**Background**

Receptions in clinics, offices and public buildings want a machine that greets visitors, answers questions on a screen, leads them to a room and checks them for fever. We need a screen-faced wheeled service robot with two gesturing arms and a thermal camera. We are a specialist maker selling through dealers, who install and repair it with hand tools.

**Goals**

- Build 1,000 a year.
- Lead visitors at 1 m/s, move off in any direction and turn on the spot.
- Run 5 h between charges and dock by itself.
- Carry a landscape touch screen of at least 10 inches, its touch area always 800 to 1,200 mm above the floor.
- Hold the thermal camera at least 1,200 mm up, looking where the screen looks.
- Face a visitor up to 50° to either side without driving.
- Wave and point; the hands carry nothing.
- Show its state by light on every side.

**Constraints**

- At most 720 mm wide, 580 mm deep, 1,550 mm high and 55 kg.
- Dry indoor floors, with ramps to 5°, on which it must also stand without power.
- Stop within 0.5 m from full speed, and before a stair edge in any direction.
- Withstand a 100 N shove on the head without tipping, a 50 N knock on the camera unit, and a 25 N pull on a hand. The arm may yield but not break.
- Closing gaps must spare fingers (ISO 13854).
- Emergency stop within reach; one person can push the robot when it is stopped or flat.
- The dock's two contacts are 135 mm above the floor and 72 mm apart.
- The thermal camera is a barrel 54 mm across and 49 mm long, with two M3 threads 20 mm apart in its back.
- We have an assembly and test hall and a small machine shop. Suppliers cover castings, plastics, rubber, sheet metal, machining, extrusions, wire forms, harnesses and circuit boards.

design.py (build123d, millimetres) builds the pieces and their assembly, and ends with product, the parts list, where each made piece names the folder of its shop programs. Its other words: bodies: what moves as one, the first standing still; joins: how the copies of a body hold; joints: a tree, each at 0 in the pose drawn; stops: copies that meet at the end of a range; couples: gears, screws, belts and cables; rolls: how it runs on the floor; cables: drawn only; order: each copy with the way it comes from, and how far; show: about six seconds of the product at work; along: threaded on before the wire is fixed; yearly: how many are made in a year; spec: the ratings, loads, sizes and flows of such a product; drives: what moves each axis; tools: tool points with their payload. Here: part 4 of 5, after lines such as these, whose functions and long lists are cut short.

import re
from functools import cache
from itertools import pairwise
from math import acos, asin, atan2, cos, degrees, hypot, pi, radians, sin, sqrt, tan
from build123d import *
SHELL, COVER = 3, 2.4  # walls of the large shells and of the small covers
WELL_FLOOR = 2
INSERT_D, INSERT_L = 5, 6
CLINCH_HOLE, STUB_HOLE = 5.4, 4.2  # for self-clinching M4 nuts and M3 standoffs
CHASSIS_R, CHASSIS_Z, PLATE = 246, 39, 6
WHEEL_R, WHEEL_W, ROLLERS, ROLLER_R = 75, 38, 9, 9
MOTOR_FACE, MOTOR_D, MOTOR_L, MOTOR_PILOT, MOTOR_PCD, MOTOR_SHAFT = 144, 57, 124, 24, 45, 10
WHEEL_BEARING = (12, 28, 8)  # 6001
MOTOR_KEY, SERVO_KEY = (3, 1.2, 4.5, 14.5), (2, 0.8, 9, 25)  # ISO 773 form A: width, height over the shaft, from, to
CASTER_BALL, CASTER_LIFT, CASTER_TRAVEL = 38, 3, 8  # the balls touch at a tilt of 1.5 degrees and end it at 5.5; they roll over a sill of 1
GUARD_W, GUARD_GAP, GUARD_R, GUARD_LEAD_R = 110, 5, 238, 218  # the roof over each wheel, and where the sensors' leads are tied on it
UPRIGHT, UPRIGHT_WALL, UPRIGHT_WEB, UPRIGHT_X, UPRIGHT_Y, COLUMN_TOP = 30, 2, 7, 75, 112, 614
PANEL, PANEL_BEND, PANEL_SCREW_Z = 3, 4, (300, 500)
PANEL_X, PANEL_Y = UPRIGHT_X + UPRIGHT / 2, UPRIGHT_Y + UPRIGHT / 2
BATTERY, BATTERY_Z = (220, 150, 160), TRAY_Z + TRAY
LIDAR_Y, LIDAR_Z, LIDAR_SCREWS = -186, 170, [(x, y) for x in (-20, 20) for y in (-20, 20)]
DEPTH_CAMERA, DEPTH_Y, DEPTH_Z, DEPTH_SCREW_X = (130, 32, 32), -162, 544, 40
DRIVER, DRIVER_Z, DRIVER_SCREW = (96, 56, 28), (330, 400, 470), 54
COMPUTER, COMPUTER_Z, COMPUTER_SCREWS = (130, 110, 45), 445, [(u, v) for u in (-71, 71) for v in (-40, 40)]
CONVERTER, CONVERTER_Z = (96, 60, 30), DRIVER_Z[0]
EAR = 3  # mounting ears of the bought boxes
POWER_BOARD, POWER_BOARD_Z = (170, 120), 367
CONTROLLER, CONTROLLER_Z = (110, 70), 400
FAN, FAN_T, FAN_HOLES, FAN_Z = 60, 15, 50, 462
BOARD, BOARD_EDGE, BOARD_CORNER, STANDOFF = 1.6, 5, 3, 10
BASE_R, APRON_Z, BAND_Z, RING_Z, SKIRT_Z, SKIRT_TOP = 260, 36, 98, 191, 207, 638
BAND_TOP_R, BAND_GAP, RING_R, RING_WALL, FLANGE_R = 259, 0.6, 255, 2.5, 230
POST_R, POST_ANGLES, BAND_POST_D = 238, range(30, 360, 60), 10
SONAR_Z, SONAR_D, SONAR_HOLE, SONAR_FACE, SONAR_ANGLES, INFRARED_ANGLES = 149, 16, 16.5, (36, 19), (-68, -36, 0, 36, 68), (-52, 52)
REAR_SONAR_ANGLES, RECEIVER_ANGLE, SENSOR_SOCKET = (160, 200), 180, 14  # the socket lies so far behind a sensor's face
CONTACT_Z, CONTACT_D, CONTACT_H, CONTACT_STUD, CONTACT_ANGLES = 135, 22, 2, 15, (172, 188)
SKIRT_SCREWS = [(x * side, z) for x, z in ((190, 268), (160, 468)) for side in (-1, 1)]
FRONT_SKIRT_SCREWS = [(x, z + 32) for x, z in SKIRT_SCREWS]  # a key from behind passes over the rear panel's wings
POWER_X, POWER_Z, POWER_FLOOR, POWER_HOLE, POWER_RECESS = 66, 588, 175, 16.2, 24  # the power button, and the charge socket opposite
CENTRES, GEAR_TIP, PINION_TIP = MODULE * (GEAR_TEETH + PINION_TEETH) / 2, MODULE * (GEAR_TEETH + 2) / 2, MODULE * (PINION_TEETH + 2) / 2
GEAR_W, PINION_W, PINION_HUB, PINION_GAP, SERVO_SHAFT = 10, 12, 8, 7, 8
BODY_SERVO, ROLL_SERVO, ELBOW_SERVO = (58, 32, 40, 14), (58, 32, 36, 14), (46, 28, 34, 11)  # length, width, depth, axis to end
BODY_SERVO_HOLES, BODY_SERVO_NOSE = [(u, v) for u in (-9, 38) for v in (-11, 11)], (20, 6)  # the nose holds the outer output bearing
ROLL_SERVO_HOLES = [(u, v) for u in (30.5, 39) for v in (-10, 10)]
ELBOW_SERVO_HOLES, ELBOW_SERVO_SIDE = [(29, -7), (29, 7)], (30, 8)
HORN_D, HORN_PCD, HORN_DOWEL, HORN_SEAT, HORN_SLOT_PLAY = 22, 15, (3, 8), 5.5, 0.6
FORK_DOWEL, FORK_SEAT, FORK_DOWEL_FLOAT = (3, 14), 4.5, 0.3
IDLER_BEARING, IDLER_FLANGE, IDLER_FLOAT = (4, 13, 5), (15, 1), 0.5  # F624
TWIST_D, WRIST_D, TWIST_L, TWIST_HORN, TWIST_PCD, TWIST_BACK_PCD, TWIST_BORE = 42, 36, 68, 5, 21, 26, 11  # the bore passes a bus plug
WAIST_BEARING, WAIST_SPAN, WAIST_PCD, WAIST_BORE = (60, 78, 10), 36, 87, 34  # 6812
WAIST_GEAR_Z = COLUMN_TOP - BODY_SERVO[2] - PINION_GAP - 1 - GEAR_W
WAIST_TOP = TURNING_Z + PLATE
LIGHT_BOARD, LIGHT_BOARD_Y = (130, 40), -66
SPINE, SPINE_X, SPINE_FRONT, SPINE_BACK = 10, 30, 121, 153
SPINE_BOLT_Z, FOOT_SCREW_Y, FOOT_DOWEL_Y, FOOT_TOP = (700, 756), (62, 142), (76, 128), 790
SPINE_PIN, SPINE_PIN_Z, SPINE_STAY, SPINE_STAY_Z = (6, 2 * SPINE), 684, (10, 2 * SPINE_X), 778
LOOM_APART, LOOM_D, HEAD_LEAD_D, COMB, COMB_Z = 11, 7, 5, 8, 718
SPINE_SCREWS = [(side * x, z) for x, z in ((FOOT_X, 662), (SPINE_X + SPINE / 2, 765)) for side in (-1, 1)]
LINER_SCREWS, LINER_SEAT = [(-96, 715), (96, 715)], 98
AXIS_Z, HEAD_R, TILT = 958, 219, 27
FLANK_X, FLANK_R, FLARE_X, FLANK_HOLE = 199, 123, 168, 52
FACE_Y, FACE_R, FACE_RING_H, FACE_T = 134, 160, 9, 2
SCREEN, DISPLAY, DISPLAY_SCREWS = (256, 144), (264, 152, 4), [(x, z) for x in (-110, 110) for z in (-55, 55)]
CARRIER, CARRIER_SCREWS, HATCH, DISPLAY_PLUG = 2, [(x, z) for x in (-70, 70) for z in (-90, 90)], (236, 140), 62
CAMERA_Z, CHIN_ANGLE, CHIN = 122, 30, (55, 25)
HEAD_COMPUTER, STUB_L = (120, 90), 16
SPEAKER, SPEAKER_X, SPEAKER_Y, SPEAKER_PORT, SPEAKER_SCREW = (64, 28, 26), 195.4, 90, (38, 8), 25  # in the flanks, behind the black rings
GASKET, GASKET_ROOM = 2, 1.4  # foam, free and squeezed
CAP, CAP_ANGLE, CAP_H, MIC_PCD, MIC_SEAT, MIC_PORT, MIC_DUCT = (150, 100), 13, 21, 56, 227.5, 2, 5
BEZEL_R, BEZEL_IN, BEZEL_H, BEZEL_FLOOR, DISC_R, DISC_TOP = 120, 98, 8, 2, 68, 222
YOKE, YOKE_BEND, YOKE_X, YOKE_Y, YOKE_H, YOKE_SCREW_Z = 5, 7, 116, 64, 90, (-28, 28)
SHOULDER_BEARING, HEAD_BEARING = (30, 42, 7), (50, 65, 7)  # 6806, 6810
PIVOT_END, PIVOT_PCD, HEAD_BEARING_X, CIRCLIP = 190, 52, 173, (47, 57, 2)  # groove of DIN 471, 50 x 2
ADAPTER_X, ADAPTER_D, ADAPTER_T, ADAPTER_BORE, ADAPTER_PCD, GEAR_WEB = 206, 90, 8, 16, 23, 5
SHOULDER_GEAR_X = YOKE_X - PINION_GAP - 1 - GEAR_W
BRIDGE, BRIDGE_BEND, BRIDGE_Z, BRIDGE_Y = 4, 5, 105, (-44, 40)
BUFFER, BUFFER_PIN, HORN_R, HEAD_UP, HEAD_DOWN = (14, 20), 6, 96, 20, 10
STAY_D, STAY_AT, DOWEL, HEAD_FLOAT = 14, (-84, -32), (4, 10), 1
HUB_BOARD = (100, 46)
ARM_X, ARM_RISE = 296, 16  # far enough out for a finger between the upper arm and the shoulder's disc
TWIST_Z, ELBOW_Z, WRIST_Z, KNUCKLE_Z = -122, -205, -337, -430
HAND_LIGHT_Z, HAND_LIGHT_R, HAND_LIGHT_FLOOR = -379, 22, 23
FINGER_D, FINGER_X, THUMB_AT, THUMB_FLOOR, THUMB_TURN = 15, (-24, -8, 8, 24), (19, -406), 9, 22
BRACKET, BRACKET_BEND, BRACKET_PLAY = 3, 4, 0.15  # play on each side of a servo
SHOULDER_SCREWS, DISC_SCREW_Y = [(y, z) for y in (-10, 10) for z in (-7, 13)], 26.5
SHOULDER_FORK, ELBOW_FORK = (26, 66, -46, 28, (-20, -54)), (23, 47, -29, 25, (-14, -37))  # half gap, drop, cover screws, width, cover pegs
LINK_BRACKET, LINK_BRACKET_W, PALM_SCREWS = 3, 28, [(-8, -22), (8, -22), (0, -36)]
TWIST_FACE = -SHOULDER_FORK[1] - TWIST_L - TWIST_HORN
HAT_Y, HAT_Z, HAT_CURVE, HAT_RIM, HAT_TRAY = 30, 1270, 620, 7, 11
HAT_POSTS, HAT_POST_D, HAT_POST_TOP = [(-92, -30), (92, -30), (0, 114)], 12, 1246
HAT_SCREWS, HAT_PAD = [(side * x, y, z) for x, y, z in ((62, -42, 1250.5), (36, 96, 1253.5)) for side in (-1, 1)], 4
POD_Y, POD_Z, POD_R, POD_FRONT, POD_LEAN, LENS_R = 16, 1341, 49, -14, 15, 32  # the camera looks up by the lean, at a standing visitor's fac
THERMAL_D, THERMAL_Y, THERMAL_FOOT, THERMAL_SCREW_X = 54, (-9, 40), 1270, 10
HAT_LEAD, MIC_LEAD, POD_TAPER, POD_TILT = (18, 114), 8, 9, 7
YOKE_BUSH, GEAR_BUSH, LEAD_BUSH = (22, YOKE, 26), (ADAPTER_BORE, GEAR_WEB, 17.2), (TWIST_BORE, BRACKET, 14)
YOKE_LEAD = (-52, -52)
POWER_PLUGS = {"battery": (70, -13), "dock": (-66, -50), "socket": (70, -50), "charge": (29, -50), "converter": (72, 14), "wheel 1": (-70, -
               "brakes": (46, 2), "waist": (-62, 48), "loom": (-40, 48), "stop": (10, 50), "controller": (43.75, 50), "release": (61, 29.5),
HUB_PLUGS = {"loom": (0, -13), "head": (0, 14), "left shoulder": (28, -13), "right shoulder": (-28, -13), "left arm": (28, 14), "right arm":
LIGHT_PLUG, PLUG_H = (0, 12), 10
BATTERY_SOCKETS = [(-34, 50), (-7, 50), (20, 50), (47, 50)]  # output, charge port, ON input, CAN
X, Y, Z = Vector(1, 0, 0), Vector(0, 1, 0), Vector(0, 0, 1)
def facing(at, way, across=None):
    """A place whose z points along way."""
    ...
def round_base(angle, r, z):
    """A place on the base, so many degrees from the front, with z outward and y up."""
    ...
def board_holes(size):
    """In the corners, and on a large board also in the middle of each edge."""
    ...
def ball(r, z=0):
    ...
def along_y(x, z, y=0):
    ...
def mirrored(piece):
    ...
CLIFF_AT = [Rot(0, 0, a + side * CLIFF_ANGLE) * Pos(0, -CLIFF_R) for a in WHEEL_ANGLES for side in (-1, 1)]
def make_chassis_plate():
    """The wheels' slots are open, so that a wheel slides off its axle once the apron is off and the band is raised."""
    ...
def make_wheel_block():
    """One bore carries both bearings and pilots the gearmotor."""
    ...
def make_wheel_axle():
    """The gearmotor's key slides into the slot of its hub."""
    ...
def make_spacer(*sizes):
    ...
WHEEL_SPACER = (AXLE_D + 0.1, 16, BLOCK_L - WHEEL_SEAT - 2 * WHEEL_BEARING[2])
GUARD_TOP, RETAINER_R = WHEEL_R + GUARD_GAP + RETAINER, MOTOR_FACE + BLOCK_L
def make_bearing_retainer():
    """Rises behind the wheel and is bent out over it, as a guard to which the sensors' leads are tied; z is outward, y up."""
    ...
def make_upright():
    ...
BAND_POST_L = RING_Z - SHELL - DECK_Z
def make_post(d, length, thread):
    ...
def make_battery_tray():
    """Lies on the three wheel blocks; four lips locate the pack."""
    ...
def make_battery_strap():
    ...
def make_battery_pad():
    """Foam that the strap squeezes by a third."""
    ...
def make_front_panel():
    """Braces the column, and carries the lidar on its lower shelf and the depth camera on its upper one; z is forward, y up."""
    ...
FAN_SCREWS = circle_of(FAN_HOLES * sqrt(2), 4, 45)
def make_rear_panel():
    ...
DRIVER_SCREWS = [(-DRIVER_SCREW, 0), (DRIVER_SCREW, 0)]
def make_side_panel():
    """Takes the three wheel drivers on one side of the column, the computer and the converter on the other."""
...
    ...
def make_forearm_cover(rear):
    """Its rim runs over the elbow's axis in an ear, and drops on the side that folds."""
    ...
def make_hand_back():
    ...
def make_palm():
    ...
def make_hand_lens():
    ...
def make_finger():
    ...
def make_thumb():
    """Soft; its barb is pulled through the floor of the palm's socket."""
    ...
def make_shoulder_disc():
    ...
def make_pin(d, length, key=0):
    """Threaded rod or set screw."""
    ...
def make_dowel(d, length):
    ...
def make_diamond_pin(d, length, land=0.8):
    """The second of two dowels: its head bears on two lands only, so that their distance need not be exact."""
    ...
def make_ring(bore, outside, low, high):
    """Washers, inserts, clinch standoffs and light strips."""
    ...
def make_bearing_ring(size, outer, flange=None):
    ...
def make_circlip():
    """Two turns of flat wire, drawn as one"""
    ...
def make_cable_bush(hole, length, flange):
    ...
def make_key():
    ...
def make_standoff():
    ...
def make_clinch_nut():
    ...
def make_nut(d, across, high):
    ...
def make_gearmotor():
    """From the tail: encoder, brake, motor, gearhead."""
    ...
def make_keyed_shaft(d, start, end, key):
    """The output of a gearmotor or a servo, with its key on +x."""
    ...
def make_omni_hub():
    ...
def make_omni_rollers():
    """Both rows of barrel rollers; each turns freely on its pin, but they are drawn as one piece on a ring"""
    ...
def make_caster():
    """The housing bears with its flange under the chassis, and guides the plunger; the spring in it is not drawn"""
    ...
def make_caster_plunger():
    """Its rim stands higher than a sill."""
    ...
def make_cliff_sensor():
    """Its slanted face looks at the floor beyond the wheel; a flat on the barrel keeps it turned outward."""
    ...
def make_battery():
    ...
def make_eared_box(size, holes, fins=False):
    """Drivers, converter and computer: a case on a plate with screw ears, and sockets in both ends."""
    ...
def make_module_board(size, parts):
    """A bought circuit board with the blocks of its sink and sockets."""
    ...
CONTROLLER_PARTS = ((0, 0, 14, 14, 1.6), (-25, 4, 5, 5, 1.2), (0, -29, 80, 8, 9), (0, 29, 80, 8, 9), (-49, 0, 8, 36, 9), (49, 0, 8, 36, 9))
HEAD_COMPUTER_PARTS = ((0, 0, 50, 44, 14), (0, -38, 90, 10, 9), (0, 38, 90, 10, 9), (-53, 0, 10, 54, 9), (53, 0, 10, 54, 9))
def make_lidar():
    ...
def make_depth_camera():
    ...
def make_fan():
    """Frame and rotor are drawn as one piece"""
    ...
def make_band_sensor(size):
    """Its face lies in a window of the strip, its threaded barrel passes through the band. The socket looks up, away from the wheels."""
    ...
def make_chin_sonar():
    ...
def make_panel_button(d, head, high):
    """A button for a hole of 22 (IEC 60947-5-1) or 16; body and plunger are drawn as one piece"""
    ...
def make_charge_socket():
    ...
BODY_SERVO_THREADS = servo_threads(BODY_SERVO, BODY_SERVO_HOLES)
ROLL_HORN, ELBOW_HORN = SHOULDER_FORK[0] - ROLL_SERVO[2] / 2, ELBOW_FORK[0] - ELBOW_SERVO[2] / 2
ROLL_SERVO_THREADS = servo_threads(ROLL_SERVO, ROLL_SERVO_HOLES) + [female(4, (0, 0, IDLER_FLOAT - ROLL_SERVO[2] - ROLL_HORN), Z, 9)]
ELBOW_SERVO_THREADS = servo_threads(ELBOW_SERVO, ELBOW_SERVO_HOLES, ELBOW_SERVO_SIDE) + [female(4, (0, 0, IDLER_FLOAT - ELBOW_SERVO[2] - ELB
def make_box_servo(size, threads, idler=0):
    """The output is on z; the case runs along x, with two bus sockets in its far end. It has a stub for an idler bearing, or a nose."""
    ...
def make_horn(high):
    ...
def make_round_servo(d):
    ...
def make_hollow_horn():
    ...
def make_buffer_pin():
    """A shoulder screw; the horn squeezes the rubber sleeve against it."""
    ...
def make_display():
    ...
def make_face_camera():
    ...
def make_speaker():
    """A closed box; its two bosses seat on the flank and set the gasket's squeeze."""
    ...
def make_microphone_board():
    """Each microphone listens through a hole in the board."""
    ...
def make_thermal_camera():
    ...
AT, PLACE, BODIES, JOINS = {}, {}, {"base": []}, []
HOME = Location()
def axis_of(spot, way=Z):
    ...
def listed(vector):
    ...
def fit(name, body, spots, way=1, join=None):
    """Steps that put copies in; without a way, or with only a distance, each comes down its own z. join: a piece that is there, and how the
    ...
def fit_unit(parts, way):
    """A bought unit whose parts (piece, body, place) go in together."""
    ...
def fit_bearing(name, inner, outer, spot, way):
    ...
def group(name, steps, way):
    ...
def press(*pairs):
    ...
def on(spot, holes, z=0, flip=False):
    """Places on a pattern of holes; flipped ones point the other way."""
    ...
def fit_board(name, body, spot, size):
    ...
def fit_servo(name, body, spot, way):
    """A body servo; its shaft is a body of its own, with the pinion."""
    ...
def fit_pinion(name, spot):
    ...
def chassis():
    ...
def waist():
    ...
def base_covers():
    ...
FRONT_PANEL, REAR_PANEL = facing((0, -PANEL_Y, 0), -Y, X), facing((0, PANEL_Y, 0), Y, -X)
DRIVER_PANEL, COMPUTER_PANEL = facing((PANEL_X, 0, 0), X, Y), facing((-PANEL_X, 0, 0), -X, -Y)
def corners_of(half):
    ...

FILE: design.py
def electronics():
    lidar, camera = Pos(0, LIDAR_Y, LIDAR_Z), Pos(0, DEPTH_Y, DEPTH_Z)
    steps = [*group("lidar panel", [*fit("Front panel", "base", FRONT_PANEL), *fit("Lidar", "base", lidar), *fit("Screw M3x8", "base", on(lidar, LIDAR_SCREWS, -PANEL, flip=True))], [Z * 44, -Y * 350]),
             *fit("Screw M4x10", "base", on(FRONT_PANEL, corners_of(UPRIGHT_X), PANEL)),
             *fit("Depth camera", "base", camera, -Y),
             *fit("Screw M3x8", "base", on(camera, [(-DEPTH_SCREW_X, 0), (DEPTH_SCREW_X, 0)], -PANEL, flip=True)),
             *fit_board("Base controller", "base", FRONT_PANEL * Pos(0, CONTROLLER_Z, PANEL), CONTROLLER)]
    boxes = {DRIVER_PANEL: [("Wheel driver", z, DRIVER_SCREWS) for z in DRIVER_Z], COMPUTER_PANEL: [("Navigation computer", COMPUTER_Z, COMPUTER_SCREWS), ("Converter", CONVERTER_Z, DRIVER_SCREWS)]}
    for panel, units in boxes.items():
        steps += fit("Side panel", "base", panel) + fit("Screw M4x10", "base", on(panel, corners_of(UPRIGHT_Y), PANEL))
        for name, z, holes in units:
            steps += fit(name, "base", at := panel * Pos(0, z, PANEL)) + fit("Screw M3x6", "base", on(at, holes, EAR))
    return steps


def skirt():
    front = Rot(0, 0, 180)
    inserts = [front * facing((x, SKIRT_SEAT, z), -Y) for x, z in FRONT_SKIRT_SCREWS]
    behind = Pos(0, 0, -BUTTON_FLOOR) * Rot(180, 0, 0)
    board, holes = REAR_PANEL * Pos(0, POWER_BOARD_Z, STUB_L), board_holes(POWER_BOARD)
    panel = [*fit("Rear panel", "base", REAR_PANEL),
             *fit("Clinch nut M4", "base", on(REAR_PANEL, SKIRT_SCREWS, flip=True), join=("Rear panel", "press")),
             *fit("Clinch standoff", "base", on(board, holes, -STUB_L), -20, join=("Rear panel", "press"))]
    return [*group("rear panel", panel, Y),
            *fit("Screw M4x10", "base", on(REAR_PANEL, corners_of(UPRIGHT_X), PANEL)),
            *fit("Power board", "base", board),
            *fit("Screw M3x6", "base", on(board, holes, BOARD)),
            *fit("Fan", "base", fan := REAR_PANEL * Pos(0, FAN_Z, PANEL)),
            *fit("Screw M3x20", "base", on(fan, FAN_SCREWS, FAN_T)),
            *group("skirt front", [*fit("Skirt front", "base", front), *fit("Depth window", "base", front, -Y, join=("Skirt front", "glue")),
                                   *fit("Insert M4", "base", inserts, join=("Skirt front", "press"))], -Y),
            *fit("Screw M4x8", "base", [at * Pos(0, 0, PANEL) for at in inserts], 350),
            *group("skirt rear", [*fit("Skirt rear", "base", HOME), *fit("Stop button", "base", STOP_AT), *fit("Stop button nut", "base", STOP_AT * behind),
                                  *fit("Power button", "base", POWER_AT), *fit("Charge socket", "base", SOCKET_AT), *fit("Brake release button", "base", RELEASE_AT),
                                  *fit("Power button nut", "base", [at * behind for at in RECESSES])], Y),
            *fit("Screw M4x8", "base", [along_y(x, z, SKIRT_SEAT + WELL_FLOOR) for x, z in SKIRT_SCREWS], 80)]


SIDES = {"left": 1, "right": -1}
FACE = REAR * facing((0, -FACE_Y, 0), -Y, X)
FACE_UP = axis_of(REAR)
HEAD_SERVO_AT = facing((YOKE_X + BODY_SERVO[2], -CENTRES, AXIS_Z), X, -Y)
HUB_AT = facing((0, YOKE_Y - YOKE, AXIS_Z), -Y, X)


def on_axis(way, x, up=Z):
    return facing((way * x, 0, AXIS_Z), X * way, up)


def pivot(side, way):
    out, shoulder = X * way, f"{side} shoulder"
    servo = facing((way * YOKE_X, 0, AXIS_Z - CENTRES), -out, -Z)
    flange = on_axis(way, HEAD_BEARING_X, FACE_UP)
    shaft = [*fit("Pivot shaft", "torso", on_axis(way, YOKE_X)),
             *fit("Dowel 4x10", "torso", on(on_axis(way, YOKE_X - DOWEL[1] / 2), PIVOT_DOWELS[:1]), -out * 13, join=("Pivot shaft", "press")),
             *fit("Diamond pin", "torso", on(on_axis(way, YOKE_X - DOWEL[1] / 2), PIVOT_DOWELS[1:]), -out * 13, join=("Pivot shaft", "press")),
             *fit_bearing("Shoulder bearing", shoulder, "torso", on_axis(way, PIVOT_END - 2 - SHOULDER_BEARING[2]), out), *press(("Shoulder bearing outer ring", "Pivot shaft")),
             *fit("Pivot spacer", shoulder, on_axis(way, YOKE_X + SHOULDER_BEARING[2]), -out * 70),
             *fit_bearing("Shoulder bearing", shoulder, "torso", on_axis(way, YOKE_X), -out), *press(("Shoulder bearing outer ring", "Pivot shaft"))]
    adapter = [*fit("Shoulder adapter", shoulder, on_axis(way, ADAPTER_START)),
               *fit("Dowel 4x10", shoulder, on(on_axis(way, ADAPTER_START - DOWEL[1] / 2), [ADAPTER_DOWEL]), -out * 13, join=("Shoulder adapter", "press"))]
    hub = [*fit("Head flange", "head", flange), *fit_bearing("Head bearing", "torso", "head", flange, -out), *press(("Head bearing outer ring", "Head flange"))]
    inner_shim, outer_shim = [], []
    if side == "left":
        inner_shim, outer_shim = (fit("Head shim", "torso", flange * Pos(0, 0, z)) for z in (-HEAD_FLOAT, HEAD_BEARING[2]))
        gear = flange * Pos(0, 0, -GEAR_W)
        hub += fit("Head gear", "head", gear, -out) + fit("Screw M4x20", "head", on(gear, RING_GEAR_SCREWS, flip=True))
    gear = on_axis(way, SHOULDER_GEAR_X)
    return [*group(f"{side} pivot", shaft, out),
            *fit("Screw M4x12", "torso", on(on_axis(way, YOKE_X - YOKE), PIVOT_SCREWS, flip=True)),
            *fit_servo(shoulder, "torso", servo, out),
            *fit("Screw M3x10", "torso", on(servo, BODY_SERVO_HOLES, YOKE)),
            *fit_pinion(shoulder, servo),
            *inner_shim, *group(f"{side} flange", hub, out), *outer_shim,
            *fit("Circlip", "torso", flange * Pos(0, 0, CIRCLIP_SEAT)),
            *group(f"{side} adapter", adapter, out * 120),
            *fit("Shoulder gear", shoulder, gear, [-out * 30, -Y * 250]),
            *fit("Cap screw M3x12", shoulder, on(gear, ADAPTER_SCREWS, flip=True)),
            *fit("Cable bush 16", shoulder, gear * Rot(180, 0, 0), 10, join=("Shoulder gear", "press"))]


def fit_speaker(k):
    seat = FRONT * SPEAKER_SEATS[k - 1]
    unit = [*fit("Speaker", "head", seat), *fit("Speaker gasket", "head", seat * Pos(0, 0, -GASKET_ROOM), join=("Speaker", "glue"))]
    return [*group(f"speaker {k}", unit, [-axis_of(seat) * 30, -axis_of(FACE) * 160]), *fit("Screw M3x8", "head", on(seat, SPEAKER_SCREWS, FLANK_X - SPEAKER_X))]


def head():
    centre = Pos(0, 0, AXIS_Z)
    frame = [*fit("Yoke", "torso", centre),
             *fit("Cable bush 22", "torso", centre * facing((YOKE_X, *YOKE_LEAD), X), 10, join=("Yoke", "press")),
             *fit("Spine plate", "torso", [facing((x, 0, 0), X, Y) for x in (SPINE_X, -SPINE_X - SPINE)], Y),
             *fit("Spine stay", "torso", facing((-SPINE_X, SPINE_MID, SPINE_STAY_Z), X), Y),
             *fit("Screw M5x20", "torso", [facing((way * (SPINE_X + SPINE), SPINE_MID, SPINE_STAY_Z), X * way) for way in (1, -1)]),
             *fit("Screw M6x16", "torso", on(HUB_AT, [(way * (SPINE_X + SPINE / 2), z) for way in (-1, 1) for z in YOKE_SCREW_Z])),
             *fit_servo("head", "torso", HEAD_SERVO_AT, X),
             *fit("Screw M3x10", "torso", on(HEAD_SERVO_AT, BODY_SERVO_HOLES, -BODY_SERVO[2] - YOKE, flip=True)),
             *fit_pinion("head", HEAD_SERVO_AT)]
    for side, way in SIDES.items():
        frame += pivot(side, way)
    buffers = on(centre, BUFFERS, BRIDGE_Z - BRIDGE - BUFFER[1])
    microphones = CAP_AT * Pos(0, 0, MIC_SEAT) * Rot(180, 0, 0)
    normal = axis_of(FACE)
    frame += [
        *fit("Yoke stay", "torso", centre * facing((-STAY_L / 2, *STAY_AT), X), -Y),
        *fit("Screw M6x16", "torso", [centre * facing((way * YOKE_X, *STAY_AT), X * way) for way in (1, -1)]),
        *fit_board("Hub board", "torso", HUB_AT, HUB_BOARD),
        *group("bridge", [*fit("Head bridge", "head", centre), *fit("Head buffer", "head", buffers, -Z), *fit("Buffer pin", "head", [at * Rot(180, 0, 0) for at in buffers])], Z),
        *fit("Screw M4x10", "head", [facing((way * (BRIDGE_X - BRIDGE), y, AXIS_Z + z), -X * way) for way in (1, -1) for y, z in BRIDGE_SCREWS]),
        *group("head rear", [*fit("Head rear", "head", REAR), *fit("Cable bush 11", "head", HAT_LEAD_AT, 10, join=("Head rear", "press"))], [-normal * 40, -Z * 66, -normal * 400]),
        *group("head front", [
            *fit("Head front", "head", FRONT),
            *fit("Insert M4", "head", on(FACE, CARRIER_SCREWS), join=("Head front", "press")),
            *fit_speaker(1), *fit_speaker(2),
            *fit("Face camera", "head", FACE * Pos(0, CAMERA_Z, 0), join=("Head front", "glue")),
            *fit("Face ring", "head", FACE, join=("Head front", "glue")),
            *fit("Chin sonar", "head", CHIN_AT),
            *fit("Sensor nut", "head", CHIN_AT * Pos(0, 0, -SHELL - 0.28) * Rot(180, 0, 0), 20),
            *group("microphones", [*fit("Microphone cap", "head", CAP_AT, join=("Head front", "glue")),
                                   *group("microphone board", [*fit("Microphone board", "head", microphones),
                                                               *fit("Microphone gasket", "head", on(CAP_AT, MICROPHONES, MIC_SEAT), join=("Microphone board", "glue"))], axis_of(microphones)),
                                   *fit("Tapping screw 2.2x6.5", "head", on(microphones, [(-18, 0), (18, 0)], BOARD))], axis_of(CAP_AT))], normal)]
    for way in SIDES.values():
        flank = on_axis(way, FLANK_X, FACE_UP)
        frame += [*fit("Shoulder bezel", "head", flank), *fit("Screw M4x12", "head", on(flank, BEZEL_SCREWS, BEZEL_FLOOR)),
                  *fit("Shoulder ring", "head", flank * Pos(0, 0, BEZEL_FLOOR) * Rot(0, 0, 90 - 90 * way), join=("Shoulder bezel", "glue"))]
    return [*group("head", frame, Z * 130),
            *fit("Screw M6x20", "torso", [facing((way * (SPINE_X + SPINE), SPINE_MID, z), X * way) for way in (1, -1) for z in SPINE_BOLT_Z]),
            *fit("Spine cover", "torso", HOME, Y),
            *fit("Screw M4x10", "torso", [along_y(x, z, SPINE_BACK + WELL_FLOOR) for x, z in SPINE_SCREWS], 40),
            *fit("Tapping screw 3.5x13", "torso", [along_y(x, z, LINER_SEAT + WELL_FLOOR) for x, z in LINER_SCREWS], 60)]


def face():
    computer, holes = FACE * Pos(0, 0, CARRIER - STUB_L) * Rot(0, 180, 0), board_holes(HEAD_COMPUTER)
    unit = [*fit("Display carrier", "head", FACE),
            *fit("Clinch standoff", "head", on(FACE, holes, CARRIER, flip=True), -20, join=("Display carrier", "press")),
            *fit("Display", "head", FACE * Pos(0, 0, CARRIER)),
            *fit("Screw M3x6", "head", on(FACE, DISPLAY_SCREWS, flip=True)),
            *fit("Head computer", "head", computer),
            *fit("Screw M3x6", "head", on(computer, holes, BOARD))]
    return [*group("display", unit, axis_of(FACE) * 60),
            *fit("Screw M4x8", "head", on(FACE, CARRIER_SCREWS, CARRIER)),
            *fit("Face panel", "head", FACE * Pos(0, 0, FACE_SEAT), join=("Face ring", "glue"))]


def fit_cover_screws(link, body, at, way=1):
    wells = cover_wells(link, way)
    return [s for size, name in ((3, "Screw M3x6"), (2.9, "Tapping screw 2.9x9.5")) for s in fit(name, body, [at * spot * Pos(0, 0, WELL_FLOOR) for screw, spot in wells if screw == size], 55)]


def fit_covers(side, link, body, origin, lips=None):
    """lips: the pieces that are bonded to the front and to the rear cover beforehand."""
    steps = []
    for k, (half, at, way) in enumerate((("front", origin * Rot(0, 0, 180), -Y), ("rear", origin, Y))):
        cover = fit(name := f"{side.capitalize()} {link} {half} cover", body, at, way)
        steps += group(name.lower(), cover + fit(lips[k], body, at, -way, join=(name, "glue")), way) if lips else cover
    return steps + fit_cover_screws(link, body, origin, SIDES[side])


def fit_fork(name, at, size, servo, before, body, after):
    """A fork on a hinge servo, with the next twist servo and its bracket."""
    gap, drop = size[:2]
    piece, back, idler = name.split(" ", 1)[1].capitalize(), at * facing((0, 0, -drop - TWIST_L), -Z, X), at * along_y(0, 0, gap - IDLER_FLOAT)
    link, horn = at * Pos(0, 0, -drop - TWIST_L - TWIST_HORN), at * facing((0, -gap - BRACKET, 0), -Y, X)
    unit = [*fit(piece, body, at),
            *fit_unit([(servo, body, back), (f"{servo} horn", after, back)], -Z),
            *fit("Screw M3x8", body, on(at, TWIST_BACK_SCREWS, BRACKET - drop)),
            *fit("Cable bush 11", body, at * Pos(0, 0, BRACKET - drop), 10, join=(piece, "press")),
            *group(f"{name} link", [*fit("Link bracket", after, link), *fit("Dowel 3x8", after, on(link, TWIST_DOWELS, -LINK_BRACKET), join=("Link bracket", "press"))], -Z),
            *fit("Screw M3x8", after, on(link, TWIST_SCREWS, -LINK_BRACKET, flip=True)),
            *fit("Cable bush 11", after, on(link, [(0, 0)], -LINK_BRACKET, flip=True), 10, join=("Link bracket", "press"))]
    return [*group(name, unit, -Z),
            *fit("Dowel 3x14", body, on(horn, HORN_DOWELS, -BRACKET - FORK_SEAT)),
            *fit("Cap screw M3x8", body, on(horn, HORN_SCREWS)),
            *fit_bearing("Idler bearing", before, body, idler, axis_of(idler)),
            *fit("Cap screw M4x12", before, idler * Pos(0, 0, IDLER_BEARING[2]))]


def arm_origin(way):
    return Pos(way * ARM_X, 0, AXIS_Z + ARM_RISE)


def arm(side, way):
    origin, out = arm_origin(way), X * way
    at = origin * Rot(0, 0, 90 - 90 * way)
    shoulder, upper, elbow, forearm, hand = (f"{side} {link}" for link in ("shoulder", "upper arm", "elbow link", "forearm", "hand"))
    roll, bend = at * facing((0, -ROLL_SERVO[2] / 2, 0), -Y, -X), at * facing((0, -ELBOW_SERVO[2] / 2, ELBOW_Z), -Y, Z)
    back, palm = at * Rot(0, 0, -90), at * Rot(0, 0, 90)
    light = back * along_y(0, HAND_LIGHT_Z, HAND_LIGHT_FLOOR)
    disc, palm_name = on_axis(way, ADAPTER_X), f"{side.capitalize()} palm"
    return [
        *fit("Shoulder disc", shoulder, disc),
        *fit("Screw M3x8", shoulder, on(disc, [(ARM_RISE, -DISC_SCREW_Y), (ARM_RISE, DISC_SCREW_Y)], WELL_FLOOR)),
        *fit("Shoulder bracket", shoulder, at, out),
        *fit("Screw M4x10", shoulder, [at * facing((SHOULDER_BASE + BRACKET, y, z), X) for y, z in SHOULDER_SCREWS]),
        *fit_unit([("Roll servo", shoulder, roll), ("Roll servo horn", upper, roll)], out),
        *fit("Screw M3x8", shoulder, on(roll, ROLL_SERVO_HOLES, BRACKET_PLAY + BRACKET) + on(roll, ROLL_SERVO_HOLES, -ROLL_SERVO[2] - BRACKET_PLAY - BRACKET, flip=True)),
        *fit_covers(side, "shoulder", shoulder, origin),
        *fit_fork(f"{side} shoulder fork", at, SHOULDER_FORK, "Twist servo", shoulder, upper, elbow),
        *fit_unit([("Elbow servo", elbow, bend), ("Elbow servo horn", forearm, bend * Rot(0, 0, 90))], -Z),
        *fit("Screw M3x8", elbow, [at * facing((x * LINK_SIDE, y * ELBOW_SERVO_SIDE[1], ELBOW_Z + ELBOW_SERVO_SIDE[0]), X * x) for x in (-1, 1) for y in (-1, 1)]),
        *fit_covers(side, "elbow", elbow, origin),
        *fit_covers(side, "upper arm", upper, origin, ("Upper arm lip mirrored", "Upper arm lip")[::way]),
        *fit_fork(f"{side} elbow fork", at * Pos(0, 0, ELBOW_Z), ELBOW_FORK, "Wrist servo", elbow, forearm, hand),
        *fit_covers(side, "forearm", forearm, origin),
        *group(f"{side} hand back", [*fit("Hand back", hand, back), *fit("Hand lamp", hand, light, join=("Hand back", "glue")), *fit("Hand lens", hand, light, join=("Hand back", "glue")),
                                     *fit("Finger", hand, [palm * Pos(x, 0, KNUCKLE_Z) for x in FINGER_X], -out)], out),
        *group(f"{side} palm", [*fit(palm_name, hand, palm),
                                *fit("Thumb", hand, palm * Pos(-way * THUMB_AT[0], THUMB_FLOOR, THUMB_AT[1]) * Rot(0, way * THUMB_TURN, 0), -out, join=(palm_name, "snap"))], -out),
        *fit_cover_screws("hand", hand, palm)]


def hat():
    steps = []
    for k, (x, y) in enumerate(HAT_POSTS, 1):
        foot = Pos(x, y, AXIS_Z + BRIDGE_Z)
        steps += group(f"hat post {k}", [*fit("Hat post", "head", foot), *fit("Stud M4x16", "head", foot * Pos(0, 0, 16 - BRIDGE), -Z)], Z)
    camera = CAMERA_AT * facing((0, THERMAL_Y[1] - POD_Y, 0), -Y, X)
    unit = [*fit("Hat tray", "head", HOME),
            *fit("Camera bracket", "head", HOME),
            *fit("Tapping screw 2.9x9.5", "head", [Pos(at.position + Z * 2) for at in THERMAL_BOSSES]),
            *fit("Thermal camera", "head", camera),
            *fit("Screw M3x6", "head", on(camera, [(-THERMAL_SCREW_X, 0), (THERMAL_SCREW_X, 0)], -2, flip=True)),
            *fit("Hat shell", "head", HOME),
            *fit("Tapping screw 2.9x13", "head", [Pos(at) * Rot(180, 0, 0) for at in HAT_SCREWS]),
            *fit("Camera window", "head", POD_FACE, join=("Hat shell", "glue"))]
    return [*steps, *group("hat", unit, Z), *fit("Screw M4x10", "head", on(HOME, HAT_POSTS, HAT_POST_TOP + 2.5), 40)]


ORDER = [*chassis(), *waist(), *base_covers(), *electronics(), *head(), *skirt(), *arm("left", 1), *arm("right", -1), *hat(), *face()]


# ---------------------------------------------------------------- cables
# Ties hold them to the holes in the panels, to the uprights and to the arm brackets. Ties, plugs and the loom's braided sleeve are not drawn
# What twists, in the waist, the adapters and the hollow servos, is loose high-flex cores in a braided sleeve, tied at the middle of the joint's range; it is drawn as one cable
def cable(d, *path, finish="black rubber"):
    """A cable through corners, each rounded to three diameters; a name puts the corners after it on that body."""
    body, stops = "base", []
    for item in path:
        if isinstance(item, str):
            body = item
        else:
            stops.append((body, Vector(item)))
    runs = [b - a for (_, a), (_, b) in pairwise(stops)]
    needs = [0, *(3.2 * d * tan(radians(a.get_angle(b)) / 2) for a, b in pairwise(runs)), 0]
    shares = [min(1, 0.96 * run.length / (a + b + 0.01)) for run, (a, b) in zip(runs, pairwise(needs))]
    through = [(*stops[0], runs[0])]
    for (body, at), need, (before, after), share in zip(stops[1:], needs[1:], pairwise(runs), pairwise(shares)):
        cut = need * min(share)
        through += [(body, at - before.normalized() * cut, before), (body, at + after.normalized() * cut, after)] if cut > 0.3 else [(body, at, after)]
    through.append((*stops[-1], runs[-1]))
    return {"d": d, "finish": finish, "through": [[body, listed(at), listed(way.normalized())] for body, at, way in through]}


def spot_in(frame, *point):
    return (frame * Pos(*point)).position


def plug(board, at, out=22):
    """From a plug on a board straight out."""
    return [spot_in(PLACE[f"{board}-1"], *at, BOARD + height) for height in (PLUG_H - 2, PLUG_H + out)]


def power(name, out=22):
    return plug("Power board", POWER_PLUGS[name], out)


def hub(name, out=22):
    return plug("Hub board", HUB_PLUGS[name], out)


def controller(x, y, out=18):
    return plug("Base controller", (x, y), out)


def head_computer(x, y, out=16):
    return plug("Head computer", (-x, y), out)


def sensor_cables():
    """Two chains from the base controller: the sensors in the band, whose leads rise from their sockets and are tied on the wheels' guards, and the cliff sensors, passing behind the guards."""
    rise = lambda angle, x: [spot_in(round_base(angle, STRIP_R, SONAR_Z), x, up, -SENSOR_SOCKET) for up in (5, 27)]
    tied = lambda angle: round_base(angle, GUARD_LEAD_R, WHEEL_R + GUARD_TOP + 2).position
    sensors = sorted((*SONAR_ANGLES, *INFRARED_ANGLES, *REAR_SONAR_ANGLES, RECEIVER_ANGLE))
    chain = [cable(3, *controller(-30, -29), (-112, -150, 290), (-112, -145, 226), (-160, -75, 178), tied(sensors[0] - 2), *rise(sensors[0], -2.5)[::-1])]
    for a, b in pairwise(sensors):
        chain.append(cable(3, *rise(a, 2.5), *[tied(c) for c in (*range(a + 5, b - 10, 28), b - 5)], *rise(b, -2.5)[::-1]))
    cliffs = [CLIFF_AT[-1], *CLIFF_AT[:-1]]
    top = lambda at, x, z, inward=0: spot_in(at, x, inward, CHASSIS_Z + z)
    chain.append(cable(3, *controller(-38, -29), (-104, -150, 290), (-104, -143, 226), (-165, -58, 178), top(cliffs[-1], 0, 130, 34), top(cliffs[-1], 3, 50), top(cliffs[-1], 3, 16)))
    for k, (a, b) in enumerate(pairwise(cliffs)):
        inside = [top(a, 3, 82, 38), top(b, -3, 82, 38)] if k % 2 else []
        chain.append(cable(3, top(a, 3, 16), top(a, 3, 40), *inside, top(b, -3, 40), top(b, -3, 16)))
    return chain


def base_cables():
    side, end, wide, top = PANEL_X + PANEL + 13, DRIVER[0] / 2 - 3, COMPUTER[0] / 2 - 3, BATTERY_Z + BATTERY[2] - 3
    low, high = [z - 14 for z in DRIVER_Z], [z + 14 for z in DRIVER_Z]
    motor = lambda k, across, back: spot_in(PLACE[f"Gearmotor-{k}"], across * MOTOR_D / 2, 0, -back)
    brake = lambda k, across, back=106: spot_in(PLACE[f"Gearmotor-{k}"], across, 0, -back)
    (x, y), (charge_x, _), (switch_x, _), (data_x, _) = BATTERY_SOCKETS
    leads = []
    for pole, finish in ((-1, "red rubber"), (1, "black rubber")):
        pack, dock = power("battery", 26 + 4 * pole), power("dock")
        tag = round_base(180 - 8 * pole, BASE_R - 8.7, CONTACT_Z + 5).position
        leads += [cable(5.5, (x + 3.6 * pole, y, top), (x + 3.6 * pole, y, 284), (x + 3.6 * pole, pack[1].Y, 284), (pack[1].X, pack[1].Y, 322), *[p + Z * 3.6 * pole for p in pack[::-1]], finish=finish),
                  cable(3, tag, (tag.X, 246, 176), (tag.X, 212, 176), (dock[1].X + 2 * pole, 190, 280), *[p + X * 2 * pole for p in dock[::-1]], finish=finish)]
    return leads + sensor_cables() + [
        cable(5, (charge_x, y, top), (charge_x, y, 284), (charge_x, 174, 284), *power("charge")[::-1]),
        cable(5, spot_in(SOCKET_AT, 0, 0, -20), spot_in(SOCKET_AT, 0, 0, -38), (-86, 142, 556), (-84, 192, 470), (-84, 196, 345), *power("socket", 40)[::-1]),
        cable(3, brake(2, 25, 98), brake(2, 46, 98), (-46, 82, WHEEL_R), (-46, 82, 284), (-46, 190, 284), *power("brakes", 38)[::-1]),
        *[cable(2.5, brake(k, 25 * way), brake(k, 44 * way), brake(2, -44 * way), brake(2, -25 * way)) for k, way in ((1, 1), (3, -1))],
        cable(5, *power("wheel 1"), (side, 174, low[0]), (side, end, low[0])),
        cable(5, *power("wheel 2"), (side, 174, low[1]), (side, end, low[1])),
        cable(5, *power("wheel 3"), (side, 174, 425), (side, 112, 425), (side, 80, low[2]), (side, end, low[2])),
        cable(6, motor(1, -1, 78), (27, -86, WHEEL_R), (27, -86, 190), (side, -86, 190), (side, -86, low[0]), (side, -end, low[0])),
        cable(6, motor(3, 1, 78), (-27, -86, WHEEL_R), (-27, -84, 345), (side, -84, 345), (side, -84, low[1]), (side, -end, low[1])),
        cable(6, motor(2, -1, 52), (51, 88, WHEEL_R), (51, 84, 345), (side + 16, 84, 345), (side + 16, 84, 430), (side, 90, high[2]), (side, end, high[2])),
        cable(3.5, *controller(49, -12), (side, -170, high[0]), (side + 12, -100, high[0]), (side + 12, -75, high[0]), (side, -end, high[0])),
        cable(3.5, *controller(49, 0), (side, -170, high[1]), (side, -end, high[1])),
        cable(3.5, *controller(49, 12), (side, -170, 430), (side, -110, 430), (side, -80, high[2]), (side, -end, high[2])),
        cable(5, *power("converter"), (-side, 174, CONVERTER_Z + 14), (-side, end, CONVERTER_Z + 14)),
        cable(4, (-side, -end, CONVERTER_Z + 14), (-side, -88, CONVERTER_Z + 14), (-side, -88, COMPUTER_Z - 42), (-side, -wide, COMPUTER_Z - 42)),
        cable(4, (-side, -end, CONVERTER_Z - 14), (-side, -98, CONVERTER_Z - 14), (-side, -118, CONVERTER_Z + 14), (-side, -170, CONVERTER_Z + 14), *controller(-49, -10)[::-1]),
        cable(4, (-side, -wide, COMPUTER_Z - 14), (-side, -170, COMPUTER_Z - 14), *controller(-49, 10)[::-1]),
        cable(4, (-side, -wide, COMPUTER_Z + 42), (-side, -84, COMPUTER_Z + 42), (-side, -84, 530), (-20, -84, 530), (-20, -110, DEPTH_Z + 16), (-20, DEPTH_Y + DEPTH_CAMERA[1] / 2, DEPTH_Z + 16)),
        cable(3, *controller(10, -29), (60, -150, 260), (60, -146, LIDAR_Z + 10), (30, LIDAR_Y + 20, LIDAR_Z + 10)),
        cable(3, *controller(-10, -29), (-120, -160, 290), (-130, -150, 215), (-205, -56, 212), round_base(-75, 244, RING_Z + RING_WALL + 2).position),
        cable(2.5, (-side, wide, COMPUTER_Z - 42), (-side, 138, COMPUTER_Z - 42), (-side, 138, FAN_Z), (-FAN / 2, 138, FAN_Z)),
        cable(5, *power("controller"), (-42, 165, 532), (-42, 90, 532), (-25, -90, 490), (-25, -170, 490), *controller(-25, 29)[::-1]),
        cable(4, *power("stop"), (-12, 170, 520), (0, 128, 540), spot_in(STOP_AT, 0, 0, -56), spot_in(STOP_AT, 0, 0, -32)),
        cable(2.5, spot_in(POWER_AT, 0, 0, -32), spot_in(POWER_AT, 0, 0, -43), (46, 140, 560), (32, 192, 490), *[p + X * 2 for p in power("key", 36)[::-1]]),
        cable(2, spot_in(SOCKET_AT, 4, 0, -20), spot_in(SOCKET_AT, 4, 0, -36), (-34, 146, 556), (-24, 192, 490), *[p - X * 2 for p in power("key", 36)[::-1]]),
        cable(4, spot_in(RELEASE_AT, 0, 0, -32), spot_in(RELEASE_AT, 0, 0, -50), (-POWER_X, 146, 505), *power("release", 30)[::-1]),
        cable(2.5, (switch_x, y, top), (switch_x, y, 284), (switch_x, 172, 284), *power("pack switch")[::-1]),
        cable(3, (data_x, y, top), (data_x, y, 310), (0, -100, 310), (0, -170, 310), *controller(0, -29)[::-1]),
        cable(4, *power("waist"), (62, 170, 520), (110, 140, 545), (128, 60, 587), (128, 0, 587), (CENTRES + BODY_SERVO[0] - BODY_SERVO[3] - 3, 0, 587))]


def up_the_waist(x, y, apart):
    """Up through the waist's bore, under the dome and between the spine plates, in front of their stay; the cables twist in the bore."""
    return [(x, y, 528), (x, y, WAIST_GEAR_Z), "torso", (x, y, WAIST_TOP - 4), (x, y, 657), (apart, SPINE_MID, 657), (apart, SPINE_MID, COMB_Z + 20),
            (apart, SPINE_FRONT + 4, SPINE_STAY_Z - 14), (apart, SPINE_FRONT + 4, 802), (apart, 90, 880)]


def into_the_head(x):
    """A hanging loop gives the slack for nodding, and for drawing the display out."""
    return [(x, 50, 868), (x, 40, 790), "head", (x, -40, 790), (x, -44, 925), *head_computer(x, -38, 24)[::-1]]


def loom():
    side = PANEL_X + PANEL + 13
    return [
        cable(LOOM_D, *power("loom", 26), (10, 172, 528), *up_the_waist(0, 7, 0), hub("loom", 26)[1] - Z * 62, *hub("loom", 26)[::-1]),
        cable(HEAD_LEAD_D, (-side, DRIVER[0] / 2 - 3, CONVERTER_Z - 14), (-side, 82, CONVERTER_Z - 14), (-side, 82, 362), (-40, 82, 362), (-8, -2, 470), *up_the_waist(-8, -2, -LOOM_APART),
              *into_the_head(-LOOM_APART)),
        cable(HEAD_LEAD_D, (-side, COMPUTER[0] / 2 - 3, COMPUTER_Z + 42), (-side, 84, COMPUTER_Z + 42), (-side, 84, 528), (-60, 50, 528), (-30, -2, 490), (8, -2, 490), *up_the_waist(8, -2, LOOM_APART),
              *into_the_head(LOOM_APART), finish="blue rubber"),
        cable(3, *controller(25, 29), (25, -170, 490), (0, -10, 490), (0, -10, WAIST_GEAR_Z), "torso", (0, -10, WAIST_TOP), (0, -10, 676), *plug("Light board", LIGHT_PLUG, 18)[::-1])]


def head_cables():
    face = lambda *point: spot_in(FACE, *point)
    over = AXIS_Z + BRIDGE_Z
    return [
        cable(4, "torso", *hub("head", 40), (60, -52, AXIS_Z - 20), (80, -52, AXIS_Z - 52), (129, -52, AXIS_Z - 52), (129, -124, AXIS_Z - 40), (129, -124, AXIS_Z), (129, -103.5, AXIS_Z)),
        cable(2, "head", face(0, DISPLAY_PLUG, CARRIER - 4), face(0, DISPLAY_PLUG, -40), *head_computer(0, 38, 13)[::-1]),
        cable(2.5, "head", face(0, CAMERA_Z, 0), face(0, CAMERA_Z, -16), face(26, 66, -20), face(26, 62, -40), *head_computer(26, 38, 13)[::-1]),
        cable(3, "head", spot_in(CAP_AT, 0, 0, MIC_SEAT - BOARD), spot_in(CAP_AT, 0, 0, 180), (-4, 40, over - 22), *head_computer(-14, 38, 30)[::-1]),
        cable(3, "head", spot_in(CAMERA_AT, 0, THERMAL_Y[1] - POD_Y, 16), spot_in(CAMERA_AT, 0, 36, 16), (4, 60, HAT_Z - 2), (*HAT_LEAD, HAT_Z - 7), (*HAT_LEAD, HAT_Z - 45), spot_in(HAT_LEAD_AT, 0, 0, 22), spot_in(HAT_LEAD_AT, 0, 0, -25),
              (6, 42, over + 30), (6, 42, over - 22), *head_computer(13, 38, 30)[::-1]),
        cable(3, "head", spot_in(CHIN_AT, 0, 0, -18), spot_in(CHIN_AT, 0, 0, -45), *head_computer(30, -38, 24)[::-1]),
        *[cable(2.5, "head", *[spot_in(FRONT * seat, 0, 0, -GASKET_ROOM - SPEAKER[2] - out) for out in (0, 18)], face(way * 120, 18, -51.6), *head_computer(way * 53, 18, 26)[::-1])
          for seat, way in zip(SPEAKER_SEATS, (-1, 1))]]

def arm_cables(side, way):
    """The servo bus is chained down the arm: through the adapter, round the roll axis in a loop that opens as the arm lifts, past the elbow into a slack U, and through the hollow servos."""
    p = lambda x, y, z: arm_origin(way).position + Vector(way * x, y, z)
    shoulder, upper, elbow, forearm, hand = (f"{side} {link}" for link in ("shoulder", "upper arm", "elbow link", "forearm", "hand"))
    roll, twist, bend, wrist = ROLL_SERVO[3] - ROLL_SERVO[0] + 3, -SHOULDER_FORK[1] - 8, ELBOW_Z + ELBOW_SERVO[0] - ELBOW_SERVO[3] - 3, ELBOW_Z - ELBOW_FORK[1] - 8
    return [
        cable(4, "torso", *hub(f"{side} shoulder"), (way * 70, 0, 830), (way * 129, 0, 830), (way * 129, 0, AXIS_Z - CENTRES - 41)),
        cable(4, "torso", *hub(f"{side} arm", 37), (way * 50, 0, AXIS_Z), shoulder, p(-86, 0, -ARM_RISE - 1), p(-52, -7, 0), p(roll, -7, 0)),
        cable(3, shoulder, p(roll, 7, 0), p(-62, 7, 0), p(-62, 7, -17.8), p(-40, 4, -17.8), p(-17, 4, -19.6), p(-17, 22, -19.6), p(-17, 22, 17), p(16, 22, 17),
              p(16, 22, 2), upper, p(16, 23.5, -12), p(15.7, 26.8, -23), p(15.7, 26.8, -44), p(31, 0, -54), p(31, 0, twist), p(TWIST_D / 2 - 4, 0, twist)),
        cable(3, upper, p(4 - TWIST_D / 2, 0, twist), p(-31, 0, twist), p(-31, 0, -52), p(0, 0, -52), elbow, p(0, 0, TWIST_FACE - 8), p(0, 7, bend + 12), p(0, 7, bend)),
        cable(3, elbow, p(0, -7, bend), p(0, -7, bend + 19), p(8, -25, bend + 19), p(24, -12, ELBOW_Z + 42), p(19, 0, ELBOW_Z + 30), p(19, 0, ELBOW_Z + 5), p(16.5, -25, ELBOW_Z - 4), forearm, p(16.5, -25, ELBOW_Z - 28),
              p(16, -23, ELBOW_Z - 100), p(-14, -23, ELBOW_Z - 100), p(-14, -23, wrist - 8), p(-33, -16, wrist), p(-33, 0, wrist), p(4 - WRIST_D / 2, 0, wrist)),
        cable(2.5, forearm, p(WRIST_D / 2 - 4, 0, wrist), p(26, 0, wrist), p(26, 0, ELBOW_Z - 37), p(0, 0, ELBOW_Z - 37), hand, p(0, 0, HAND_LIGHT_Z + 4), p(HAND_LIGHT_FLOOR, 0, HAND_LIGHT_Z + 4))]


def copies(name, piece):
    return [at * piece for at in AT[name]]


if __name__ == "__main__":
    assembly = Compound(children=[
        *copies("Chassis plate", make_chassis_plate()),  # Chassis plate
        *copies("Wheel block", make_wheel_block()),  # Wheel block
        *copies("Wheel axle", make_wheel_axle()),  # Wheel axle
        *copies("Wheel spacer", make_spacer(*WHEEL_SPACER)),  # Wheel spacer
        *copies("Bearing retainer", make_bearing_retainer()),  # Bearing retainer
        *copies("Upright", make_upright()),  # Upright
        *copies("Band post", make_post(BAND_POST_D, BAND_POST_L, 4)),  # Band post
        *copies("Battery tray", make_battery_tray()),  # Battery tray
        *copies("Battery strap", make_battery_strap()),  # Battery strap
        *copies("Battery pad", make_battery_pad()),  # Battery pad
        *copies("Front panel", make_front_panel()),  # Front panel
        *copies("Rear panel", make_rear_panel()),  # Rear panel
        *copies("Side panel", make_side_panel()),  # Side panel
        *copies("Power board", make_power_board()),  # Power board
        *copies("Hub board", make_board(HUB_BOARD)),  # Hub board
        *copies("Light board", make_board(LIGHT_BOARD)),  # Light board
        *copies("Apron", make_apron()),  # Apron
        *copies("Lower band", make_lower_band()),  # Lower band
        *copies("Sonar strip", make_sonar_strip()),  # Sonar strip
        *copies("Light ring left", make_light_arc(1)),  # Light ring left
        *copies("Light ring right", make_light_arc(-1)),  # Light ring right
        *copies("Light ring rear", make_light_arc(0)),  # Light ring rear
        *copies("Dock contact", make_dock_contact()),  # Dock contact
        *copies("Skirt front", make_skirt_front()),  # Skirt front
        *copies("Skirt rear", make_skirt_rear()),  # Skirt rear
        *copies("Depth window", make_depth_window()),  # Depth window
        *copies("Pinion", make_pinion()),  # Pinion
        *copies("Waist housing", make_waist_housing()),  # Waist housing
        *copies("Waist spacer", make_spacer(*WAIST_SPACER)),  # Waist spacer
        *copies("Waist collar", make_spacer(*WAIST_COLLAR)),  # Waist collar
        *copies("Waist cylinder", make_waist_cylinder()),  # Waist cylinder
        *copies("Fixed disc", make_fixed_disc()),  # Fixed disc
        *copies("Turning disc", make_turning_disc()),  # Turning disc
        *copies("Stop post", make_stop_post()),  # Stop post
        *copies("Loom comb", make_loom_comb()),  # Loom comb
        *copies("Spine foot", make_spine_foot()),  # Spine foot
        *copies("Spine plate", make_spine_plate()),  # Spine plate
        *copies("Waist rim", make_waist_rim()),  # Waist rim
        *copies("Waist dome", make_waist_dome()),  # Waist dome
        *copies("Spine cover", make_spine_cover()),  # Spine cover
        *copies("Spine liner", make_spine_liner()),  # Spine liner
        *copies("Yoke", make_yoke()),  # Yoke
        *copies("Yoke stay", make_stay(STAY_D, STAY_L, 6)),  # Yoke stay
        *copies("Pivot shaft", make_pivot_shaft()),  # Pivot shaft
        *copies("Pivot spacer", make_spacer(*PIVOT_SPACER)),  # Pivot spacer
        *copies("Head shim", make_head_shim()),  # Head shim
        *copies("Head flange", make_head_flange()),  # Head flange
        *copies("Head gear", make_head_gear()),  # Head gear
        *copies("Shoulder adapter", make_shoulder_adapter()),  # Shoulder adapter
        *copies("Shoulder gear", make_shoulder_gear()),  # Shoulder gear
        *copies("Head bridge", make_head_bridge()),  # Head bridge
        *copies("Head front", make_head_front()),  # Head front
        *copies("Head rear", make_head_rear()),  # Head rear
        *copies("Speaker gasket", make_speaker_gasket()),  # Speaker gasket
        *copies("Display carrier", make_display_carrier()),  # Display carrier
        *copies("Face ring", make_face_ring()),  # Face ring
        *copies("Face panel", make_face_panel()),  # Face panel
        *copies("Microphone cap", make_microphone_cap()),  # Microphone cap
        *copies("Shoulder bezel", make_shoulder_bezel()),  # Shoulder bezel
        *copies("Shoulder ring", make_shoulder_ring()),  # Shoulder ring
        *copies("Hat post", make_hat_post()),  # Hat post
        *copies("Hat tray", make_hat_tray()),  # Hat tray
        *copies("Hat shell", make_hat_shell()),  # Hat shell
        *copies("Camera bracket", make_camera_bracket()),  # Camera bracket
        *copies("Camera window", make_camera_window()),  # Camera window
        *copies("Shoulder disc", make_shoulder_disc()),  # Shoulder disc
        *copies("Shoulder bracket", make_shoulder_bracket()),  # Shoulder bracket
        *copies("Shoulder fork", make_fork(*SHOULDER_FORK)),  # Shoulder fork
        *copies("Elbow fork", make_fork(*ELBOW_FORK, round_tips=True)),  # Elbow fork
        *copies("Link bracket", make_link_bracket()),  # Link bracket
        *copies("Left shoulder front cover", mirrored(make_shoulder_cover(rear=False))),  # Left shoulder front cover
        *copies("Left shoulder rear cover", make_shoulder_cover(rear=True)),  # Left shoulder rear cover
        *copies("Right shoulder front cover", make_shoulder_cover(rear=False)),  # Right shoulder front cover
        *copies("Right shoulder rear cover", mirrored(make_shoulder_cover(rear=True))),  # Right shoulder rear cover
        *copies("Left upper arm front cover", mirrored(make_upper_arm_cover(rear=False))),  # Left upper arm front cover
        *copies("Left upper arm rear cover", make_upper_arm_cover(rear=True)),  # Left upper arm rear cover
        *copies("Right upper arm front cover", make_upper_arm_cover(rear=False)),  # Right upper arm front cover
        *copies("Right upper arm rear cover", mirrored(make_upper_arm_cover(rear=True))),  # Right upper arm rear cover
        *copies("Left elbow front cover", mirrored(make_elbow_cover(rear=False))),  # Left elbow front cover
        *copies("Left elbow rear cover", make_elbow_cover(rear=True)),  # Left elbow rear cover
        *copies("Right elbow front cover", make_elbow_cover(rear=False)),  # Right elbow front cover
        *copies("Right elbow rear cover", mirrored(make_elbow_cover(rear=True))),  # Right elbow rear cover
        *copies("Left forearm front cover", mirrored(make_forearm_cover(rear=False))),  # Left forearm front cover
        *copies("Left forearm rear cover", make_forearm_cover(rear=True)),  # Left forearm rear cover
        *copies("Right forearm front cover", make_forearm_cover(rear=False)),  # Right forearm front cover
        *copies("Right forearm rear cover", mirrored(make_forearm_cover(rear=True))),  # Right forearm rear cover
        *copies("Hand back", make_hand_back()),  # Hand back
        *copies("Left palm", mirrored(make_palm())),  # Left palm
        *copies("Right palm", make_palm()),  # Right palm
        *copies("Hand lens", make_hand_lens()),  # Hand lens
        *copies("Finger", make_finger()),  # Finger
        *copies("Thumb", make_thumb()),  # Thumb
        *copies("Spine stay", make_stay(*SPINE_STAY, 5)),  # Spine stay
        *copies("Upper arm lip", make_upper_arm_lip()),  # Upper arm lip
        *copies("Upper arm lip mirrored", mirrored(make_upper_arm_lip())),  # Upper arm lip mirrored
        *copies("Gearmotor", make_gearmotor()),  # Gearmotor
        *copies("Gearmotor shaft", make_keyed_shaft(MOTOR_SHAFT, -14, 16, MOTOR_KEY)),  # Gearmotor shaft
        *copies("Omni wheel hub", make_omni_hub()),  # Omni wheel hub
        *copies("Omni wheel rollers", make_omni_rollers()),  # Omni wheel rollers
        *copies("Caster", make_caster()),  # Caster
        *copies("Caster plunger", make_caster_plunger()),  # Caster plunger
        *copies("Caster ball", ball(CASTER_BALL / 2)),  # Caster ball
        *copies("Battery", make_battery()),  # Battery
        *copies("Wheel driver", make_eared_box(DRIVER, tuple(DRIVER_SCREWS))),  # Wheel driver
        *copies("Converter", make_eared_box(CONVERTER, tuple(DRIVER_SCREWS), fins=True)),  # Converter
        *copies("Navigation computer", make_eared_box(COMPUTER, tuple(COMPUTER_SCREWS), fins=True)),  # Navigation computer
        *copies("Base controller", make_module_board(CONTROLLER, CONTROLLER_PARTS)),  # Base controller
        *copies("Head computer", make_module_board(HEAD_COMPUTER, HEAD_COMPUTER_PARTS)),  # Head computer
        *copies("Lidar", make_lidar()),  # Lidar
        *copies("Depth camera", make_depth_camera()),  # Depth camera
        *copies("Fan", make_fan()),  # Fan
        *copies("Sonar", make_band_sensor(SONAR_FACE)),  # Sonar
        *copies("Infrared sensor", make_band_sensor(INFRARED_FACE)),  # Infrared sensor
        *copies("Dock receiver", make_band_sensor(INFRARED_FACE)),  # Dock receiver
        *copies("Cliff sensor", make_cliff_sensor()),  # Cliff sensor
        *copies("Chin sonar", make_chin_sonar()),  # Chin sonar
        *copies("Sensor nut", make_nut(16, 19, 5)),  # Sensor nut
        *copies("Light strip", make_ring(488, 500, 0, 2)),  # Light strip
        *copies("Stop button", make_panel_button(22, 40, 24)),  # Stop button
        *copies("Stop button nut", make_nut(22, 27, 4)),  # Stop button nut
        *copies("Power button", make_panel_button(16, 16, 3)),  # Power button
        *copies("Brake release button", make_panel_button(16, 16, 3)),  # Brake release button
        *copies("Charge socket", make_charge_socket()),  # Charge socket
        *copies("Power button nut", make_nut(16, 19, 3)),  # Power button nut
        *copies("Body servo", make_box_servo(BODY_SERVO, BODY_SERVO_THREADS)),  # Body servo
        *copies("Body servo shaft", make_keyed_shaft(SERVO_SHAFT, -10, PINION_GAP + PINION_W + PINION_HUB, SERVO_KEY)),  # Body servo shaft
        *copies("Roll servo", make_box_servo(ROLL_SERVO, ROLL_SERVO_THREADS, ROLL_HORN)),  # Roll servo
        *copies("Roll servo horn", make_horn(ROLL_HORN)),  # Roll servo horn
        *copies("Twist servo", make_round_servo(TWIST_D)),  # Twist servo
        *copies("Twist servo horn", make_hollow_horn()),  # Twist servo horn
        *copies("Elbow servo", make_box_servo(ELBOW_SERVO, ELBOW_SERVO_THREADS, ELBOW_HORN)),  # Elbow servo
        *copies("Elbow servo horn", make_horn(ELBOW_HORN)),  # Elbow servo horn
        *copies("Wrist servo", make_round_servo(WRIST_D)),  # Wrist servo
        *copies("Wrist servo horn", make_hollow_horn()),  # Wrist servo horn
        *copies("Cable bush 22", make_cable_bush(*YOKE_BUSH)),  # Cable bush 22
        *copies("Cable bush 16", make_cable_bush(*GEAR_BUSH)),  # Cable bush 16
        *copies("Cable bush 11", make_cable_bush(*LEAD_BUSH)),  # Cable bush 11
        *copies("Head buffer", make_ring(BUFFER_PIN, BUFFER[0], 0, BUFFER[1])),  # Head buffer
        *copies("Buffer pin", make_buffer_pin()),  # Buffer pin
        *copies("Display", make_display()),  # Display
        *copies("Face camera", make_face_camera()),  # Face camera
        *copies("Speaker", make_speaker()),  # Speaker
        *copies("Microphone board", make_microphone_board()),  # Microphone board
        *copies("Microphone gasket", make_ring(MIC_PORT, MIC_DUCT, 0, GASKET)),  # Microphone gasket
        *copies("Thermal camera", make_thermal_camera()),  # Thermal camera
        *copies("Hand lamp", make_ring(3, 26, 0, 2.5)),  # Hand lamp
        *copies("Wheel bearing inner ring", make_bearing_ring(WHEEL_BEARING, outer=False)),  # Wheel bearing inner ring
        *copies("Wheel bearing outer ring", make_bearing_ring(WHEEL_BEARING, outer=True)),  # Wheel bearing outer ring
        *copies("Idler bearing inner ring", make_bearing_ring(IDLER_BEARING, outer=False)),  # Idler bearing inner ring
        *copies("Idler bearing outer ring", make_bearing_ring(IDLER_BEARING, outer=True, flange=IDLER_FLANGE)),  # Idler bearing outer ring
        *copies("Waist bearing inner ring", make_bearing_ring(WAIST_BEARING, outer=False)),  # Waist bearing inner ring
        *copies("Waist bearing outer ring", make_bearing_ring(WAIST_BEARING, outer=True)),  # Waist bearing outer ring
        *copies("Shoulder bearing inner ring", make_bearing_ring(SHOULDER_BEARING, outer=False)),  # Shoulder bearing inner ring
        *copies("Shoulder bearing outer ring", make_bearing_ring(SHOULDER_BEARING, outer=True)),  # Shoulder bearing outer ring
        *copies("Head bearing inner ring", make_bearing_ring(HEAD_BEARING, outer=False)),  # Head bearing inner ring
        *copies("Head bearing outer ring", make_bearing_ring(HEAD_BEARING, outer=True)),  # Head bearing outer ring
        *copies("Circlip", make_circlip()),  # Circlip
        *copies("Key", make_key()),  # Key
        *copies("Dowel 3x8", make_dowel(*HORN_DOWEL)),  # Dowel 3x8
        *copies("Dowel 3x14", make_dowel(*FORK_DOWEL)),  # Dowel 3x14
        *copies("Dowel 4x10", make_dowel(*DOWEL)),  # Dowel 4x10
        *copies("Dowel 6x20", make_dowel(*SPINE_PIN)),  # Dowel 6x20
        *copies("Diamond pin", make_diamond_pin(*DOWEL)),  # Diamond pin
        *copies("Stud M4x16", make_pin(4, 16)),  # Stud M4x16
        *copies("Nut M5", make_nut(5, 8, 4.7)),  # Nut M5
        *copies("Clinch nut M4", make_clinch_nut()),  # Clinch nut M4
        *copies("Clinch standoff", make_ring(3, STUB_HOLE, 0, STUB_L)),  # Clinch standoff
        *copies("Set screw M4x6", make_pin(4, 6, key=2)),  # Set screw M4x6
        *copies("Insert M4", make_ring(4, INSERT_D, -INSERT_L, 0)),  # Insert M4
        *copies("Wheel washer", make_ring(5.3, 15, 0, 1.2)),  # Wheel washer
        *copies("Contact washer", make_ring(5.3, 12, 0, 1)),  # Contact washer
        *copies("Standoff", make_standoff()),  # Standoff
